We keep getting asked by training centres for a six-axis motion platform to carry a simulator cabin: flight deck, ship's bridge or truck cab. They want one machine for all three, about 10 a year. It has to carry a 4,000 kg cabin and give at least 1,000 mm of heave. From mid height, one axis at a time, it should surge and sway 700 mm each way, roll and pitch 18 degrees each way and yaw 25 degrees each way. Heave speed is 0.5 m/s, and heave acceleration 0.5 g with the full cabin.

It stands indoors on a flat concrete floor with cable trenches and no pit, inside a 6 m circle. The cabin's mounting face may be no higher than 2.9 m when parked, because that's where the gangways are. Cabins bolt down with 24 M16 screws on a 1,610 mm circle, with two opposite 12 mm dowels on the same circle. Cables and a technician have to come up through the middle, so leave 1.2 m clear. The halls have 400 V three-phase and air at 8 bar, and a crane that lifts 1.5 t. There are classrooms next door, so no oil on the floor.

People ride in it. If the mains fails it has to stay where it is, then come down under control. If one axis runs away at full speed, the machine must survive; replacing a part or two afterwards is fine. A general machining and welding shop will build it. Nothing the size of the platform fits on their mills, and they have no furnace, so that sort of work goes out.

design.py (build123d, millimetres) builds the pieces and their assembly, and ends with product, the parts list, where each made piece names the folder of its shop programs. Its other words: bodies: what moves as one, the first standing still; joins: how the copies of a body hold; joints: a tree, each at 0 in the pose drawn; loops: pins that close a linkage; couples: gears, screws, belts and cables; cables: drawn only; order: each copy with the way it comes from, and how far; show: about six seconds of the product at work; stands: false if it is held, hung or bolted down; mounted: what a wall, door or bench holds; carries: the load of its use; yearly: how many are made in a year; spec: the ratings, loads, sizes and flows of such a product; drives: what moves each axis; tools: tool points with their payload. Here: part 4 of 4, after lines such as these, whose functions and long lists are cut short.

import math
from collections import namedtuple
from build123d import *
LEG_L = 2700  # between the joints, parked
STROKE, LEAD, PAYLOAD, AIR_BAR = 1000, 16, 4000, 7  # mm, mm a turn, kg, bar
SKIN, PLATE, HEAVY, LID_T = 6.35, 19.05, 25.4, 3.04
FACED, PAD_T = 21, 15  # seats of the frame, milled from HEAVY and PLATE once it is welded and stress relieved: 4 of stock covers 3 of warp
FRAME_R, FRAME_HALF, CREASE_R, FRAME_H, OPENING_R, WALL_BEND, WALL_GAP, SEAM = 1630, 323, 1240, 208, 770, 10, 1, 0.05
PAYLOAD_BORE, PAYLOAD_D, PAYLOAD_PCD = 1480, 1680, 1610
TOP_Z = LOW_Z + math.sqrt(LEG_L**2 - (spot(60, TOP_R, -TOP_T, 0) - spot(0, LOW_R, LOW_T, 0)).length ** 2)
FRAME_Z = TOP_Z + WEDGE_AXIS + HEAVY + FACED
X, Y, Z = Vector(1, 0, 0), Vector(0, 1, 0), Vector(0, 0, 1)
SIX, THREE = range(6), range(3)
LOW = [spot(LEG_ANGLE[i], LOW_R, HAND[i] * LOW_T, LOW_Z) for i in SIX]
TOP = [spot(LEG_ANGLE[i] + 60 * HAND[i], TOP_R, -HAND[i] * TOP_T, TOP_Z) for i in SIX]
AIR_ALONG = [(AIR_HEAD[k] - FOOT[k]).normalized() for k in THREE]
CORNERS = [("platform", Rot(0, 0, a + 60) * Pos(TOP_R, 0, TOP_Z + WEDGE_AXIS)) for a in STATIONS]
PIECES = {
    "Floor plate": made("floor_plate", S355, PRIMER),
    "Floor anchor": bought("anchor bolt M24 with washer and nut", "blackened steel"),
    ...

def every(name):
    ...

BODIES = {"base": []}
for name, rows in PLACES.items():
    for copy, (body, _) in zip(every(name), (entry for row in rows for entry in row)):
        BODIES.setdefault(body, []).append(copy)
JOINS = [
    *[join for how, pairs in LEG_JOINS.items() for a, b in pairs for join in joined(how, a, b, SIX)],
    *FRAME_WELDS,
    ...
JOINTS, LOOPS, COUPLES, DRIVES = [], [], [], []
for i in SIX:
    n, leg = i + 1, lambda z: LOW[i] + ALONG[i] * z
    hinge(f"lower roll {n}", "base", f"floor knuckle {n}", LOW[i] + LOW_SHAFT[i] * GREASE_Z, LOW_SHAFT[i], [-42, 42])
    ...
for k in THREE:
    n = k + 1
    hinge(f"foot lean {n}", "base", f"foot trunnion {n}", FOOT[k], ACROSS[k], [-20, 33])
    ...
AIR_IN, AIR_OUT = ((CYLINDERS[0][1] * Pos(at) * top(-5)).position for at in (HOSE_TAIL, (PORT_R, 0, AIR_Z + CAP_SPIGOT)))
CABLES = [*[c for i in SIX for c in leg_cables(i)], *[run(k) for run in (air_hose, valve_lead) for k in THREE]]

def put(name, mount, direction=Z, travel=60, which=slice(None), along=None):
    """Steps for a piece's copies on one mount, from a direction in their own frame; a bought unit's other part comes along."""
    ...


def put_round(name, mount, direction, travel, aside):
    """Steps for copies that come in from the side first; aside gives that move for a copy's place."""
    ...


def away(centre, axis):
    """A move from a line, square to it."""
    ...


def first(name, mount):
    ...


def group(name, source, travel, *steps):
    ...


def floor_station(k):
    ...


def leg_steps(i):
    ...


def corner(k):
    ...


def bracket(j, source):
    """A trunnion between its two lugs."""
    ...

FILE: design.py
def balancer(k):
    n, up = k + 1, AIR_ALONG[k]
    steps = [
        first("Bottom cap", k), put("Cap O-ring", k, Z, 20), put("Fork dowel", k + 6, Z, 20), put("Cylinder fork", k, -Z, 30), put("Cylinder fork screw", k, Z, 170), put("Air barrel", k, Z, 40),
        group(f"air piston {n}", up, 1700, first("Air rod", k), put("Air piston", k, -Z, 90), put("Piston seal", k, -Z, 40), put("Piston band", k, Z, 40)),
        group(f"top cap {n}", up, 400, first("Top cap", k), put("Air rod bush", k), put("Air rod wiper", k, Z, 20)),
        put("Tie rod", k, Z, 1900), put("Tie nut", k, Z, 30), put("Clevis nut", k, Z, 90), put("Rod clevis", k, -Z, 70), put("Air elbow", k, Z, 30), put("Silencer", k, Z, 30),
    ]
    pin = lambda j: [*put("Clevis pin", j, -Z, 85), *put("Pin circlip", j, Z, 12)]
    return [*put("Foot plate", k, Z, 30), *put("Foot anchor", k), *bracket(k, Z), *put("Lug screw", k, Z, 35), *group(f"balancer {n}", up, 120, *steps), *pin(k), *bracket(k + 3, up), *pin(k + 3)]


def frame_steps():
    each = lambda name, mounts, direction=Z, travel=220: [step for k in mounts for step in put(name, k, direction, travel)]
    return [
        *group("frame", Z, 300, each("Deck plate", THREE), each("Inner wall", THREE), each("Corner rib", THREE, Y), each("Side rib", THREE, Y), each("Outer wall", THREE), each("Top plate", THREE),
               each("Payload ring", [0]), each("Payload pad", [0]), each("Lower ring", [0], -Z), each("Corner pad", THREE, -Z), each("Pedestal", THREE), each("Pedestal plate", THREE)),
        *[step for k in THREE for name in ("Corner washer", "Corner bolt") for step in put_round(name, k, Z, 50, away(CORNERS[k][1].position, Z))],
        *each("Lug screw", (3, 4, 5), Z, 35), *each("Power plug", SIX, -Z), *each("Signal plug", SIX, -Z),
        *each("Dump valve", THREE), *each("Valve anchor", THREE), *each("Air coupling", THREE), *each("Valve plug", THREE)]


ORDER = [step for stage, mounts in ((floor_station, THREE), (leg_steps, SIX), (corner, THREE), (balancer, THREE)) for k in mounts for step in stage(k)] + frame_steps()




def pose(seconds, surge=0, sway=0, heave=620, roll=0, pitch=0, yaw=0):
    """The six leg strokes for a pose of the platform."""
    moved = Pos(surge, sway, TOP_Z + heave) * Rot(roll, pitch, yaw) * Pos(0, 0, -TOP_Z)
    return {"move": {f"leg {i + 1}.slide": round(((moved * Pos(TOP[i])).position - LOW[i]).length - LEG_L) for i in SIX}, "seconds": seconds}


product = {
    "name": "Six-axis motion platform",
    "yearly": 10,
    "pieces": PIECES,
    "bodies": BODIES,
    "joins": JOINS,
    "joints": JOINTS,
    "loops": LOOPS,
    "couples": COUPLES,
    "drives": DRIVES,
    "tools": [{"on": "Payload ring-1", "at": [0, 0, FRAME_Z + FRAME_H + PLATE + PAD_T], "payload_kg": PAYLOAD}],
    "cables": CABLES,
    "order": ORDER,
    "show": [pose(1.1), pose(1, surge=250, heave=800, pitch=-12), pose(1.3, sway=-200, heave=700, roll=13), pose(1.3, yaw=18), pose(1.5, heave=0)],
    "carries": [{"on": every("Payload pad"), "newtons": round(9.81 * PAYLOAD)}],
    "stands": False,
    "mounted": [copy for name in ("Floor plate", "Floor anchor", "Foot plate", "Foot anchor", "Dump valve", "Valve anchor") for copy in every(name)],
    "spec": {
        "grams": 3350000,
        "volts": 400,
        "mates": [["Payload ring-1", f"PCD {PAYLOAD_PCD}"]],
        "loads": [{"in": copy, "bar": AIR_BAR} for copy in every("Air barrel")],
        "flows": [{"of": "air", "bar": AIR_BAR, "in": AIR_IN, "out": AIR_OUT, "bore": 16}],  # the three balancers are alike
    },
}
